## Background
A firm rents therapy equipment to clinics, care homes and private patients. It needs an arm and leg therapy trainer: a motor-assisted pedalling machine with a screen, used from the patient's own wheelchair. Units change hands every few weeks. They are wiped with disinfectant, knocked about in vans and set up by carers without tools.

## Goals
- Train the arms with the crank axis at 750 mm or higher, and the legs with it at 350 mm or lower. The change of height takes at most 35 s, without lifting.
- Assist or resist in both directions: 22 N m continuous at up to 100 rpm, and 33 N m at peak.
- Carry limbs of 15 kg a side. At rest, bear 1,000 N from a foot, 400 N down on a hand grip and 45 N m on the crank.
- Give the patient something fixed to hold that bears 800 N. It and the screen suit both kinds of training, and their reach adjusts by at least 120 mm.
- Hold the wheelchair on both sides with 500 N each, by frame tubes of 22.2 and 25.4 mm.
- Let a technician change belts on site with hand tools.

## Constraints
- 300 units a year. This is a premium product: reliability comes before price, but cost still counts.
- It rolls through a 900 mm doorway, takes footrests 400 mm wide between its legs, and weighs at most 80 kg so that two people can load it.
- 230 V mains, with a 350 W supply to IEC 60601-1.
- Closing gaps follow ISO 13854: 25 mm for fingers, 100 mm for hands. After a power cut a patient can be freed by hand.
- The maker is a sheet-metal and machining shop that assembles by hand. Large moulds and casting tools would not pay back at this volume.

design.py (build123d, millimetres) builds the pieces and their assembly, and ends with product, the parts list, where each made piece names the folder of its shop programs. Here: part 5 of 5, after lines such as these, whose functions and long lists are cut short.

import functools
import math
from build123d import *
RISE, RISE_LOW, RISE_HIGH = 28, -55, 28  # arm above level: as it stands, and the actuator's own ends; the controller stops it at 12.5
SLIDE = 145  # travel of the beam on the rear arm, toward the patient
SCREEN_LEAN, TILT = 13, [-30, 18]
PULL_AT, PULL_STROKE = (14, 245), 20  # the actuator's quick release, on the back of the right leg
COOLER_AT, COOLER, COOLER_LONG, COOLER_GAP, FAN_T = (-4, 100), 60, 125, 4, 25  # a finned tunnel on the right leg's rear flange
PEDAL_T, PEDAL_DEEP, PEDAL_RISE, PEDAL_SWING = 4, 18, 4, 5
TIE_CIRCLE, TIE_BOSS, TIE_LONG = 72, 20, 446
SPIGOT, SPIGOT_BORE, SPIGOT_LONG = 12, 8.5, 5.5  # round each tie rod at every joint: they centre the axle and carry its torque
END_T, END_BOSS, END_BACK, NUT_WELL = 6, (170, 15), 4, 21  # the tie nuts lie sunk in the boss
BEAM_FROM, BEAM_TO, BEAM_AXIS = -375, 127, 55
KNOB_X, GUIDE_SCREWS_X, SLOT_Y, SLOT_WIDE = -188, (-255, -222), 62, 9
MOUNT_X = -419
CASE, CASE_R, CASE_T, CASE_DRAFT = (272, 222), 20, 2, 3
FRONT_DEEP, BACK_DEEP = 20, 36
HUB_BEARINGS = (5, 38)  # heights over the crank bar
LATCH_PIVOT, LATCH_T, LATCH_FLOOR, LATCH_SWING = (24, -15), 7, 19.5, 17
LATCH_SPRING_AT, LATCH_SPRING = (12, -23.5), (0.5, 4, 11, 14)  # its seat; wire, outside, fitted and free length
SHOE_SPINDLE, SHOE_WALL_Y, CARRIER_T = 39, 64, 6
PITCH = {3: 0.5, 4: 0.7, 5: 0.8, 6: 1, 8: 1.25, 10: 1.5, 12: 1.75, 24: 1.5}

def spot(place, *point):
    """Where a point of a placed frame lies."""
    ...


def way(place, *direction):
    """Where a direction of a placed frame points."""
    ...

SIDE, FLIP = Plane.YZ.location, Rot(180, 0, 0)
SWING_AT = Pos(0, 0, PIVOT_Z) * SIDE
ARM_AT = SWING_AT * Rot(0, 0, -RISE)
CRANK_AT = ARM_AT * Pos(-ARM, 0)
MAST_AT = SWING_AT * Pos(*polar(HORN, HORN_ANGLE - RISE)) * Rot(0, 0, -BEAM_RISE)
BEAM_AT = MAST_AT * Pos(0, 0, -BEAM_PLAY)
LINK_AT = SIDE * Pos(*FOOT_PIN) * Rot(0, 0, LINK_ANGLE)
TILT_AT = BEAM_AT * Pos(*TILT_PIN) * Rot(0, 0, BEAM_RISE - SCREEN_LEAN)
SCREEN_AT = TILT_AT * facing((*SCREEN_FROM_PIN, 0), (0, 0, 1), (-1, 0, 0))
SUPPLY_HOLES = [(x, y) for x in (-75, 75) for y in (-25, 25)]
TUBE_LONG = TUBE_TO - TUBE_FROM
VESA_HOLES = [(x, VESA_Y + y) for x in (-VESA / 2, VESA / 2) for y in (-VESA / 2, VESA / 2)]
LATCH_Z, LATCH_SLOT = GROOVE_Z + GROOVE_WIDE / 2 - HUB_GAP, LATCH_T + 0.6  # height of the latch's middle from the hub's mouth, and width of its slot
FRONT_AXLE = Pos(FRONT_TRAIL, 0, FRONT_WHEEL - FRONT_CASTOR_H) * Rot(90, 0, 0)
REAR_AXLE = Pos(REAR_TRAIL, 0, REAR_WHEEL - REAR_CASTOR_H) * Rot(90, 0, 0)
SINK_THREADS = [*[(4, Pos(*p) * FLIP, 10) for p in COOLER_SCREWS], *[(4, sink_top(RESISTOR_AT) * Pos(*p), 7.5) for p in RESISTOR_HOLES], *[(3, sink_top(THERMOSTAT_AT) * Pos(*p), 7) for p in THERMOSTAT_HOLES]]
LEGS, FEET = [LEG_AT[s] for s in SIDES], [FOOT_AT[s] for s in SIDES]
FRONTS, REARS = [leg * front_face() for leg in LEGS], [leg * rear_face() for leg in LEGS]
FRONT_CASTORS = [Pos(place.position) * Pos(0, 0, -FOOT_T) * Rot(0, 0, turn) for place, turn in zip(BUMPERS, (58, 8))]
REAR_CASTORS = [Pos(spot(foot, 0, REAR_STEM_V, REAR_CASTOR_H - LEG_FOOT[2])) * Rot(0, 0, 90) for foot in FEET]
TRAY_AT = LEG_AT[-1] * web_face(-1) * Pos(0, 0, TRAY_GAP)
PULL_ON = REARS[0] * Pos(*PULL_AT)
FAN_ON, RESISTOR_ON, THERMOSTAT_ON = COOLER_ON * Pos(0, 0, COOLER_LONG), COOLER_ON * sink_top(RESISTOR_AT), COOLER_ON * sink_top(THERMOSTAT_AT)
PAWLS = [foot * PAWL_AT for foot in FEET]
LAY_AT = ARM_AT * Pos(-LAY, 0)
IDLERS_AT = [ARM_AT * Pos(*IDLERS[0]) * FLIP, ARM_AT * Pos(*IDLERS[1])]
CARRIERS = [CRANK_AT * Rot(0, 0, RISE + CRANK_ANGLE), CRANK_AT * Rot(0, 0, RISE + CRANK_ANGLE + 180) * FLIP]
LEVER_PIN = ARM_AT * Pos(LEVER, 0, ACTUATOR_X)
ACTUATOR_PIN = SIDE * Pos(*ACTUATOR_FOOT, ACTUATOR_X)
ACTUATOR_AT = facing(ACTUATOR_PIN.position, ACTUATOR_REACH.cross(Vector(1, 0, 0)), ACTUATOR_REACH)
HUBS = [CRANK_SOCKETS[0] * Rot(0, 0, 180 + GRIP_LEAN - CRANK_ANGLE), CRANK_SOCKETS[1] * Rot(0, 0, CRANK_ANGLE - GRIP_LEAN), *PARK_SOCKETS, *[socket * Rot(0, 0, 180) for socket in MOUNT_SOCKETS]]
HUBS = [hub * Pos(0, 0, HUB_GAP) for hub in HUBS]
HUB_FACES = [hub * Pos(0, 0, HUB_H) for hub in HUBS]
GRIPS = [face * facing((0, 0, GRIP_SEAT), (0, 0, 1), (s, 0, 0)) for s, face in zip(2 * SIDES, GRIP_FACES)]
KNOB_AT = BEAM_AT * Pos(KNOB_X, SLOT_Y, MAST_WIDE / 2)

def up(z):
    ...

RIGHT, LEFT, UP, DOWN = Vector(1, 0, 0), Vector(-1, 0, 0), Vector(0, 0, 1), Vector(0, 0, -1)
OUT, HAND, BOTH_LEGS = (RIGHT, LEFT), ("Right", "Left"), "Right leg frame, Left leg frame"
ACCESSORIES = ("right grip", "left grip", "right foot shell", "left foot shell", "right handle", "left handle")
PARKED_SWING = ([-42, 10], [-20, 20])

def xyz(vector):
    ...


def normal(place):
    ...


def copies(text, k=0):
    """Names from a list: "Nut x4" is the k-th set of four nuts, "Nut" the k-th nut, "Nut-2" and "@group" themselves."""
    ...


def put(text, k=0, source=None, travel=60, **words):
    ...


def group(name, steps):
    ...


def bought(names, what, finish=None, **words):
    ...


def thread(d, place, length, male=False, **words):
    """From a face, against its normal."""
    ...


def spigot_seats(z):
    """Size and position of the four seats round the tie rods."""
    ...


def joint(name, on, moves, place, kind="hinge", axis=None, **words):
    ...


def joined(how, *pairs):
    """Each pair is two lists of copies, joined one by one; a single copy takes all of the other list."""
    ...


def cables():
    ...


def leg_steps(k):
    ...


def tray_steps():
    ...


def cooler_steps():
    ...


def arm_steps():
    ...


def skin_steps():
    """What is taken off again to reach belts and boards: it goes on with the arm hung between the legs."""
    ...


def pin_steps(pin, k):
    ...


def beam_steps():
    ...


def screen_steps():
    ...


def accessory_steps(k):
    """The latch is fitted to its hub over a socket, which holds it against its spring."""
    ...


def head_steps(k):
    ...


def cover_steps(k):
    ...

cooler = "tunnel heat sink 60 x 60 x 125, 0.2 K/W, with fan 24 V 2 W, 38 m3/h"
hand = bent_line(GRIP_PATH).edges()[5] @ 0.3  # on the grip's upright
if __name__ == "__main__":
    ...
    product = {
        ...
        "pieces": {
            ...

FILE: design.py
            **bought("Power supply", "enclosed medical power supply 24 V 350 W, 14.6 A, IEC 60601-1, 2 MOPP, 215 x 115 x 30", "aluminium", grams=760, threads=[thread(4, Pos(*p) * FLIP, 4) for p in SUPPLY_HOLES]),
            **bought("Mains inlet", "IEC appliance inlet with switch and fuse, C14, 10 A, screwed", "black plastic", grams=28),
            **bought("Braking resistor", "thick-film braking resistor 2.2 ohm 300 W at 85 C, for a heat sink", "black plastic", grams=85),
            **bought("Heat sink", cooler, "aluminium", grams=560, threads=[thread(*tapped) for tapped in SINK_THREADS]),
            **bought("Fan frame", cooler, "black plastic", grams=38),
            **bought("Fan rotor", cooler, "black plastic", grams=26),
            **bought("Sink spacer", "spacer frame 60 x 60 x 4", "black plastic", material="PA6-GF30"),
            **bought("Thermostat", "bimetal disc thermostat, 90 C, opens when hot, 10 A", "black plastic", grams=6),
            **bought("Earth terminal", "ring terminal M4, 1.5 mm2", "yellow plastic", material="copper", grams=1),
            **bought("Touch computer", "touch panel computer 10.1 inch, 24 V 12 W, VESA 75", "#33373b plastic", grams=720, threads=[thread(4, Pos(*p, CASE_T - BACK_DEEP) * FLIP, 9) for p in VESA_HOLES]),
            **bought("Height key", "key switch with round cap 26", "#e9ebee plastic", grams=5),
            **bought("Stop key", "key switch with round cap 16, normally closed", "#d8322a plastic", grams=3),
            **bought("Pause key", "key switch with round cap 26", "#f0b323 plastic", grams=5),
            **bought("Start key", "key switch with round cap 26", "#22b8a0 plastic", grams=5),
        },
        "bodies": {
            "frame": [],
            "arm": copies("Pivot bearing inner x2, Stub circlip x2, Stub axle x2, End plate x2, Stub screw x12, Cross tube x2, Tube screw x2, Tube spacer x8, Tie rod x4, Dowel sleeve x8, Tie nut x8, "
                          "Lever, Lever screw, Lever key, Lever circlip, Lever pin, Pin clip, Swing encoder ring, Ring set screw, Motor board, Motor board sleeve x4, Motor board screw x4, "
                          "Chassis, Horn, Horn screw x2, Bush x2, Right shell, Left shell, Shell post x6, Shell screw x6, Right cuff, Left cuff, Cuff washer, Cuff saddle, Cuff screw x2, Blind grommet, "
                          "Motor case, Motor screw x4, Motor belt, Crank belt, Power bush, Cable bush, Cable clip x2, Clip screw x2, "
                          "Lay hub, Lay hub screw x3, Lay bearing outer x2, Crank hub, Crank hub screw x4, Crank bearing outer x2, "
                          "Idler stud x2, Idler bearing inner x4, Idler circlip x2, Idler washer x2, Idler screw x2, Sensor sleeve x4, Sensor board x2, Sensor screw x4"),
            "crank": copies("Crank shaft, Crank bearing inner x2, Crank spacer, Crank pulley, Crank pulley screw x6, Carrier, Left carrier, Magnet x2, Crank washer x2, Crank screw x2, "
                            "Crank disc x2, Crank bar x2, Bar screw x4, Plug pin, Left plug pin, Hub bearing inner x4, Hub spacer x2, Plug circlip x2"),
            "lay shaft": copies("Lay shaft, Lay bearing inner x2, Lay spacer, Lay washer, Lay key, Lay pulley, Lay end screw"),
            "rotor": copies("Motor shaft, Motor key, Motor pulley, Pulley washer, Pulley end screw"),
            **{f"idler {k + 1}": copies("Idler roller, Idler bearing outer x2", k) for k in (0, 1)},
            **{ACCESSORIES[k]: copies("Accessory hub, Latch dowel, Latch spring", k)
               + (copies("Crank socket, Hub bearing outer x2, Grip cap, Grip cap screw x3, Core pin, Grip core, Grip", k) if k < 2
                  else copies(f"Foot carrier, Carrier screw x3, {HAND[k - 2]} foot shell-1, Sole screw x4, Wall screw x2, Wall washer x2, Spindle cap, Instep strap, Strap rivet x4", k - 2)) for k in range(4)},
            **{ACCESSORIES[k]: copies("Accessory hub, Latch dowel, Latch spring", k) + copies("Grip cap, Grip cap screw x3, Core pin, Grip core, Grip", k - 2) for k in (4, 5)},
            **{f"latch {k + 1}": copies("Latch", k) for k in range(6)},
            "actuator": copies("Actuator housing, Actuator motor, Actuator pin, Pin clip-2"),
            "actuator rod": copies("Actuator rod"),
            "pull knob": copies("Pull knob"),
            "slider": copies("Beam lug, Slot cover, Slider, Slider pin x2, Hinge pin, Pin washer-1, Pin screw-1"),
            "beam": copies("Beam, Beam screw, Nose, Nose screw x2, Mount peg, Black socket-3, Black socket-4, Tilt pin, Pin washer-2, Pin screw-2, Disc spring x2, Friction washer"),
            "rear arm": copies("Rear arm, Link, Nut bar, Guide screw x2, Bush-3, Bush-4"),
            "knob": copies("Knob"),
            "fan": copies("Fan rotor"),
            **{f"release {k + 1}": copies("Reel pawl, Release pedal, Pedal screw x2", k) for k in (0, 1)},
            "screen": copies("Screen post, Screen plate, Post screw x3, Cable grip-2, Screen back, Screen front, Touch computer, Screen screw x4, Key standoff x4, Key board, Key board screw x8, Height key x2, Stop key, Pause key, Start key"),
            # The pedal rocks in the housing and locks wheel and swivel
            **{f"front castor {k + 1}": copies("Front castor housing, Front castor pedal", k) for k in (0, 1)},
            **{f"front wheel {k + 1}": copies("Front castor wheels, Front castor cover x2", k) for k in (0, 1)},
            **{f"rear castor {k + 1}": copies("Rear castor fork", k) for k in (0, 1)},
            **{f"rear wheel {k + 1}": copies("Rear castor wheel, Rear castor cover x2", k) for k in (0, 1)},
        },
        "joins": [
            # Fillet welds: MAG on the legs, TIG on the mast
            *joined("weld", ("Right foot, Left foot", BOTH_LEGS), ("Castor shelf x2", BOTH_LEGS), ("Top plate x2", BOTH_LEGS), ("Head plate, Left head plate", "Top plate x2"), ("Actuator lug", "Right leg frame"), ("Link", "Rear arm")),
            *joined("press", ("Cover nut x6", "Right leg cover, Left leg cover"), ("Earth stud, Tray standoff x4", "Left leg frame"), ("Earth stud-2", "Left leg cover"), ("Board standoff x4, Guard nut x2", "Tray"),
                    ("Crossbar dowel x4", "Crossbar"), ("Carrier, Left carrier", "Crank shaft"), ("Slider pin x2", "Beam lug"), ("Cable grip x2", "Foot lug, Screen post"),
                    ("Bush x4", "Horn, Link"), ("Hub bearing inner x4", "Plug pin, Left plug pin"), ("Latch dowel x6", "Accessory hub x6"), ("Mount peg", "Nose"), ("Core pin x4", "Grip cap x4"), ("Core pin x4", "Grip core x4")),
            *joined("glue", ("Lens x2", "Right cap, Left cap"), ("Strap bezel x2", BOTH_LEGS), ("Magnet x2", "Crank pulley, Left carrier"), ("Screen front", "Touch computer"),
                    ("Cable bush, Power bush", "Chassis"), ("Slot cover", "Beam lug")),
            *joined("solder", ("Height key x2, Stop key, Pause key, Start key", "Key board")),
            *joined("overmould", ("Grip x4", "Grip core x4")),
            *joined("stake", ("Strap rivet x8", "Instep strap x2")),
            # Circlips, sprung into their grooves with pliers
            *joined("snap", ("Stub circlip x2", "Stub axle x2"), ("Lever circlip", "Stub axle"), ("Housing circlip x2", "Bearing housing x2"), ("Idler circlip x2", "Idler stud x2"),
                    ("Plug circlip x2", "Plug pin, Left plug pin")),
            *joined("snap", ("Spindle cap x2", "Right foot shell, Left foot shell")),
            *joined("clamp", ("Lever", "Stub axle")),
            # The hooks are lifted off, draw their straps from the reels and are hung on the wheelchair
            *joined("rests", ("Chair hook x2", "Hook holder x2")),
        ],
        "joints": [
            joint("swing", "frame", "arm", SWING_AT, range=[RISE - RISE_HIGH, RISE - RISE_LOW]),
            joint("crank", "arm", "crank", CRANK_AT),
            joint("lay shaft", "arm", "lay shaft", LAY_AT),
            joint("rotor", "arm", "rotor", ARM_AT),
            *[joint(f"idler {k + 1}", "arm", f"idler {k + 1}", IDLERS_AT[k] * up(22), axis=RIGHT) for k in (0, 1)],
            *[joint(ACCESSORIES[k], "crank", ACCESSORIES[k], HUBS[k] * up(HUB_BEARINGS[0]), axis=RIGHT, holds_by="hand") for k in (0, 1)],
            # On the cranks the foot shells turn all round; parked, they swing only until they meet their neighbours
            *[joint(ACCESSORIES[k], "frame", ACCESSORIES[k], HUBS[k] * up(HUB_BEARINGS[0]), range=PARKED_SWING[k - 2]) for k in (2, 3)],
            *[joint(f"latch {k + 1}", ACCESSORIES[k], f"latch {k + 1}", HUBS[k] * Pos(*LATCH_PIVOT, LATCH_Z) * FLIP, range=[0, LATCH_SWING]) for k in range(4)],
            joint("actuator foot", "frame", "actuator", ACTUATOR_PIN),
            joint("actuator stroke", "actuator", "actuator rod", ACTUATOR_AT * up(200), "slide"),
            # Its Bowden cable opens a clutch inside the actuator
            joint("quick release", "frame", "pull knob", PULL_ON, "slide", range=[0, PULL_STROKE], holds_by=["Pull knob-1", "Pull bush-1"]),
            joint("horn pin", "arm", "slider", MAST_AT),
            joint("mast guide", "slider", "rear arm", MAST_AT * Pos(0, BEAM_AXIS), "slide", way(MAST_AT, 1, 0, 0)),
            joint("mast slide", "rear arm", "beam", BEAM_AT * Pos(KNOB_X, BEAM_AXIS), "slide", way(BEAM_AT, -1, 0, 0), range=[0, SLIDE], after={"knob": 360, "swing": 0}, holds_by=["Knob-1", "Beam-1"]),
            joint("knob", "rear arm", "knob", KNOB_AT, "screw", pitch=PITCH[8], range=[0, 3240], comes_out=True),
            joint("fan", "frame", "fan", FAN_ON * up(FAN_T / 2)),
            *[joint(f"release {k + 1}", "frame", f"release {k + 1}", PAWLS[k] * FLIP, range=[0, PEDAL_SWING], holds_by=copies("Reel pawl, Strap reel", k)) for k in (0, 1)],
            joint("screen tilt", "beam", "screen", TILT_AT, range=TILT, holds_by=["Friction washer-1", "Screen post-1"]),
            # The mount's peg leaves its grips only a little play
            *[joint(ACCESSORIES[k], "beam", ACCESSORIES[k], HUBS[k] * up(HUB_BEARINGS[0]), range=[-0.4, 0.4], holds_by="hand") for k in (4, 5)],
            *[joint(f"latch {k + 1}", ACCESSORIES[k], f"latch {k + 1}", HUBS[k] * Pos(*LATCH_PIVOT, LATCH_Z) * FLIP, range=[0, LATCH_SWING]) for k in (4, 5)],
            *[joint(f"{end} castor {k + 1}", "frame", f"{end} castor {k + 1}", places[k]) for end, places in (("front", FRONT_CASTORS), ("rear", REAR_CASTORS)) for k in (0, 1)],
            *[joint(f"{end} wheel {k + 1}", f"{end} castor {k + 1}", f"{end} wheel {k + 1}", places[k] * axle) for end, places, axle in (("front", FRONT_CASTORS, FRONT_AXLE), ("rear", REAR_CASTORS, REAR_AXLE)) for k in (0, 1)],
        ],
        "stops": [{"joint": "mast slide", "at": 0, "between": ["Guide screw-1", "Beam-1"]}, {"joint": "mast slide", "at": SLIDE, "between": ["Knob-1", "Beam-1"]},
                  *[{"joint": "quick release", "at": end, "between": ["Pull knob-1", "Pull bush-1"]} for end in (0, PULL_STROKE)],
                  *[{"joint": f"release {k + 1}", "at": PEDAL_SWING, "between": copies(f"Release pedal, {HAND[k]} leg frame-1", k)} for k in (0, 1)]],
        "loops": [{"between": ["rear arm", "frame"], "at": xyz(LINK_AT.position), "axis": xyz(RIGHT)}, {"between": ["actuator rod", "arm"], "at": xyz(LEVER_PIN.position), "axis": xyz(RIGHT)}],
        "couples": [
            {"follows": "lay shaft", "drive": "crank", "between": ["Lay shaft-1", "Crank pulley-1"], "belt": "Crank belt-1"},
            {"follows": "rotor", "drive": "lay shaft", "between": ["Motor pulley-1", "Lay pulley-1"], "belt": "Motor belt-1"},
            {"follows": "idler 1", "drive": "lay shaft", "between": ["Idler roller-1", "Lay pulley-1"], "belt": "Motor belt-1", "crossed": True},
            {"follows": "idler 2", "drive": "crank", "between": ["Idler roller-2", "Crank pulley-1"], "belt": "Crank belt-1", "crossed": True},
        ],
        "springs": [{"copy": f"Latch spring-{k + 1}", "from": [ACCESSORIES[k], xyz(spot(HUBS[k], *LATCH_SPRING_AT, LATCH_Z))], "to": [f"latch {k + 1}", xyz(spot(HUBS[k] * Pos(LATCH_SPRING[2], 0), *LATCH_SPRING_AT, LATCH_Z))]} for k in range(6)],
        # Rails: 230 V from the fused, switched inlet to the supply; the left leg and its cover are earthed, each at a stud of its own,
        # and the incoming earth lies under a nut of its own.
        # The inlet's tabs take sleeved receptacles; they, both mains cores and their terminals lie under the guard, and the 24 V leads are clipped along the far side of the supply.
        # 24 V, 14.6 A from the supply to the main board, through an ideal diode that lets nothing back; 24 V, 12.5 A for the drives behind two relays,
        # of which the first charges the capacitors through a resistor and the second bridges it;
        # 24 V behind a 2 A fuse for logic, lights and screen; 3.3 V, 0.5 A from a converter on the main board and another on the motor board, which also makes 12 V for its gates.
        # Crank motor, 13 A a phase and 20 A at peak: the motor board's half bridges, by the phase cable, which also feeds the motor's brake from the drives' rail; its encoder and the two crank sensors go to that board too.
        # Actuator, 4 A: the main board's bridge, which a wire from the height keys frees only while one is held. Its load pin, the swing encoder, both lights and the fan, 24 V 2 W: the main board.
        # Braking resistor, 12 A: the main board's chopper, which a comparator fires at 27 V and which lives on the drives' rail itself.
        # Computer: 24 V and data by the screen cable and the key board; that cable is coiled inside the rear arm, and stretches with the beam.
        # The relays' coils hang on a self-holding relay, and only the green key sets it. The red key drops it, as does the heat sink's thermostat, and the load pin if the moving drum meets 80 N.
        # A wire in the motor's data cable then shuts the crank's bridges, as 30 V on their rail does; none of this needs a processor. Processor and computer both read the red key.
        "cables": cables(),
        "drives": [
            {"joint": "swing", "by": ["Actuator housing-1", "Actuator rod-1"], "rated": 400, "peak": 400, "speed": 3, "brake": True},
            {"joint": "crank", "by": ["Motor case-1", "Motor shaft-1"], "rated": 22, "peak": 33, "speed": 600, "brake": True},
        ],
        "tools": [{"on": f"Grip core-{k + 1}", "at": xyz(spot(GRIPS[k], hand)), "payload_kg": 15} for k in (0, 1)],
        "order": [
            group("left leg", leg_steps(1)), group("right leg", leg_steps(0)), group("arm", arm_steps()), group("tray", tray_steps()), group("beam", beam_steps()), group("screen", screen_steps()),
            group("crossbar", [put("Crossbar"), *[put("Crossbar dowel x2", k, out, 20) for k, out in enumerate(OUT)]]),
            put("@left leg"), put("@crossbar", 0, RIGHT), put("Taper washer x4", 1, LEFT, 120), put("Crossbar screw x4", 1, LEFT, 120), put("@arm", 0, RIGHT, 120),
            put("@right leg", 0, RIGHT, 120), *head_steps(0), *head_steps(1), put("Taper washer x4", 0, RIGHT, 120), put("Crossbar screw x4", 0, RIGHT, 120),
            group("cooler", cooler_steps()), put("@cooler", 0, way(LEGS[0], 1, 0, 0), 100), put("Sink screw x4", 0, normal(REARS[0])),
            put("Lever key", 0, way(ARM_AT, -1, 0, 0), 15), put("Lever", 0, RIGHT), put("Lever screw", 0, way(ARM_AT, -1, 0, 0)), put("Lever circlip", 0, RIGHT, 20),
            put("Actuator housing, Actuator motor, Actuator rod", turn={"at": xyz(LEVER_PIN.position), "axis": xyz(RIGHT), "angle": -9}, path=[[0, -1, -27], [20, 0, 0], [130, 24, 0]]),
            put("Lever pin, Actuator pin", 0, RIGHT), put("Pin clip", 0, way(LEVER_PIN, -1, 0, 0), 14), put("Pin clip", 1, way(ACTUATOR_PIN, -1, 0, 0), 14),
            put("Swing encoder ring", 0, LEFT), put("Ring set screw", 0, way(ARM_AT, 1, 0, 0), 12), put("Reader sleeve x2", 0, LEFT), put("Swing encoder reader", 0, LEFT), put("Reader screw x2", 0, LEFT),
            put("@tray", 0, normal(TRAY_AT), 130), put("Mains inlet", 0, normal(REARS[1])), put("Inlet screw x2", 0, normal(REARS[1])),
            *[put(piece, 0, normal(TRAY_AT), 120) for piece in ("Loom clip x2", "Tray screw x4", "Mains guard", "Guard screw x2")], *skin_steps(),
            put("Foot lug", 0, UP), put("Lug screw x4", 0, UP), put("Cable grip", 0, UP),
            put("@beam", 0, UP, 80), *pin_steps("Foot pin-1", 2), *pin_steps("Hinge pin", 0), put("@screen", 0, normal(SCREEN_AT), 90), put("Screen screw x4", 0, -normal(SCREEN_AT)),
            *cover_steps(0), *cover_steps(1), *[step for k in range(6) for step in accessory_steps(k)],
        ],
        "show": [
            {"move": {"crank": 720, "right grip": -720, "left grip": -720}, "seconds": 2, "steady": True},
            {"move": {"swing": 80, "knob": 360, "right grip": -800, "left grip": -800}, "seconds": 2},
            {"move": {"mast slide": 90}, "seconds": 0.8},
            {"move": {"knob": 0}, "seconds": 0.3},
            {"move": {"crank": 1080, "right grip": -1160, "left grip": -1160}, "seconds": 1.2, "steady": True},
        ],
        "tolerances": {
            "End plate": {"general": "ISO 2768-mK", "datums": [[TIE_CIRCLE, 0, 0], [0, 0, END_T / 2]], "features": spigot_seats(END_T / 2)},
            "Cross tube": {"general": "ISO 2768-mK", "features": spigot_seats(SPIGOT_LONG / 2) + spigot_seats(TUBE_LONG - SPIGOT_LONG / 2)},
        },
        "carries": [{"on": ["Grip core-1", "Grip core-2"], "newtons": 300}],
        "spec": {"grams": 60000, "volts": 230, "watts": 350, "loads": [
            {"on": "Grip core-1", "newtons": 400, "way": xyz(DOWN), "at": xyz(spot(GRIPS[0], hand))},
            {"on": "Grip core-1", "newtons": 1000, "way": xyz(way(CARRIERS[0], -1, 0, 0)), "at": xyz(spot(HUB_FACES[0], 0, 0, SHOE_WALL_Y + CARRIER_T))},  # a foot's push, as far out as the sole's middle
            {"on": "Nose-1", "newtons": 800, "way": xyz(DOWN), "at": xyz(spot(BEAM_AT, MOUNT_X - SLIDE, SLOT_Y))},  # a patient pushes up on both handles, with the beam drawn out
            {"joint": "crank", "newton_metres": 45},
        ]},
    }
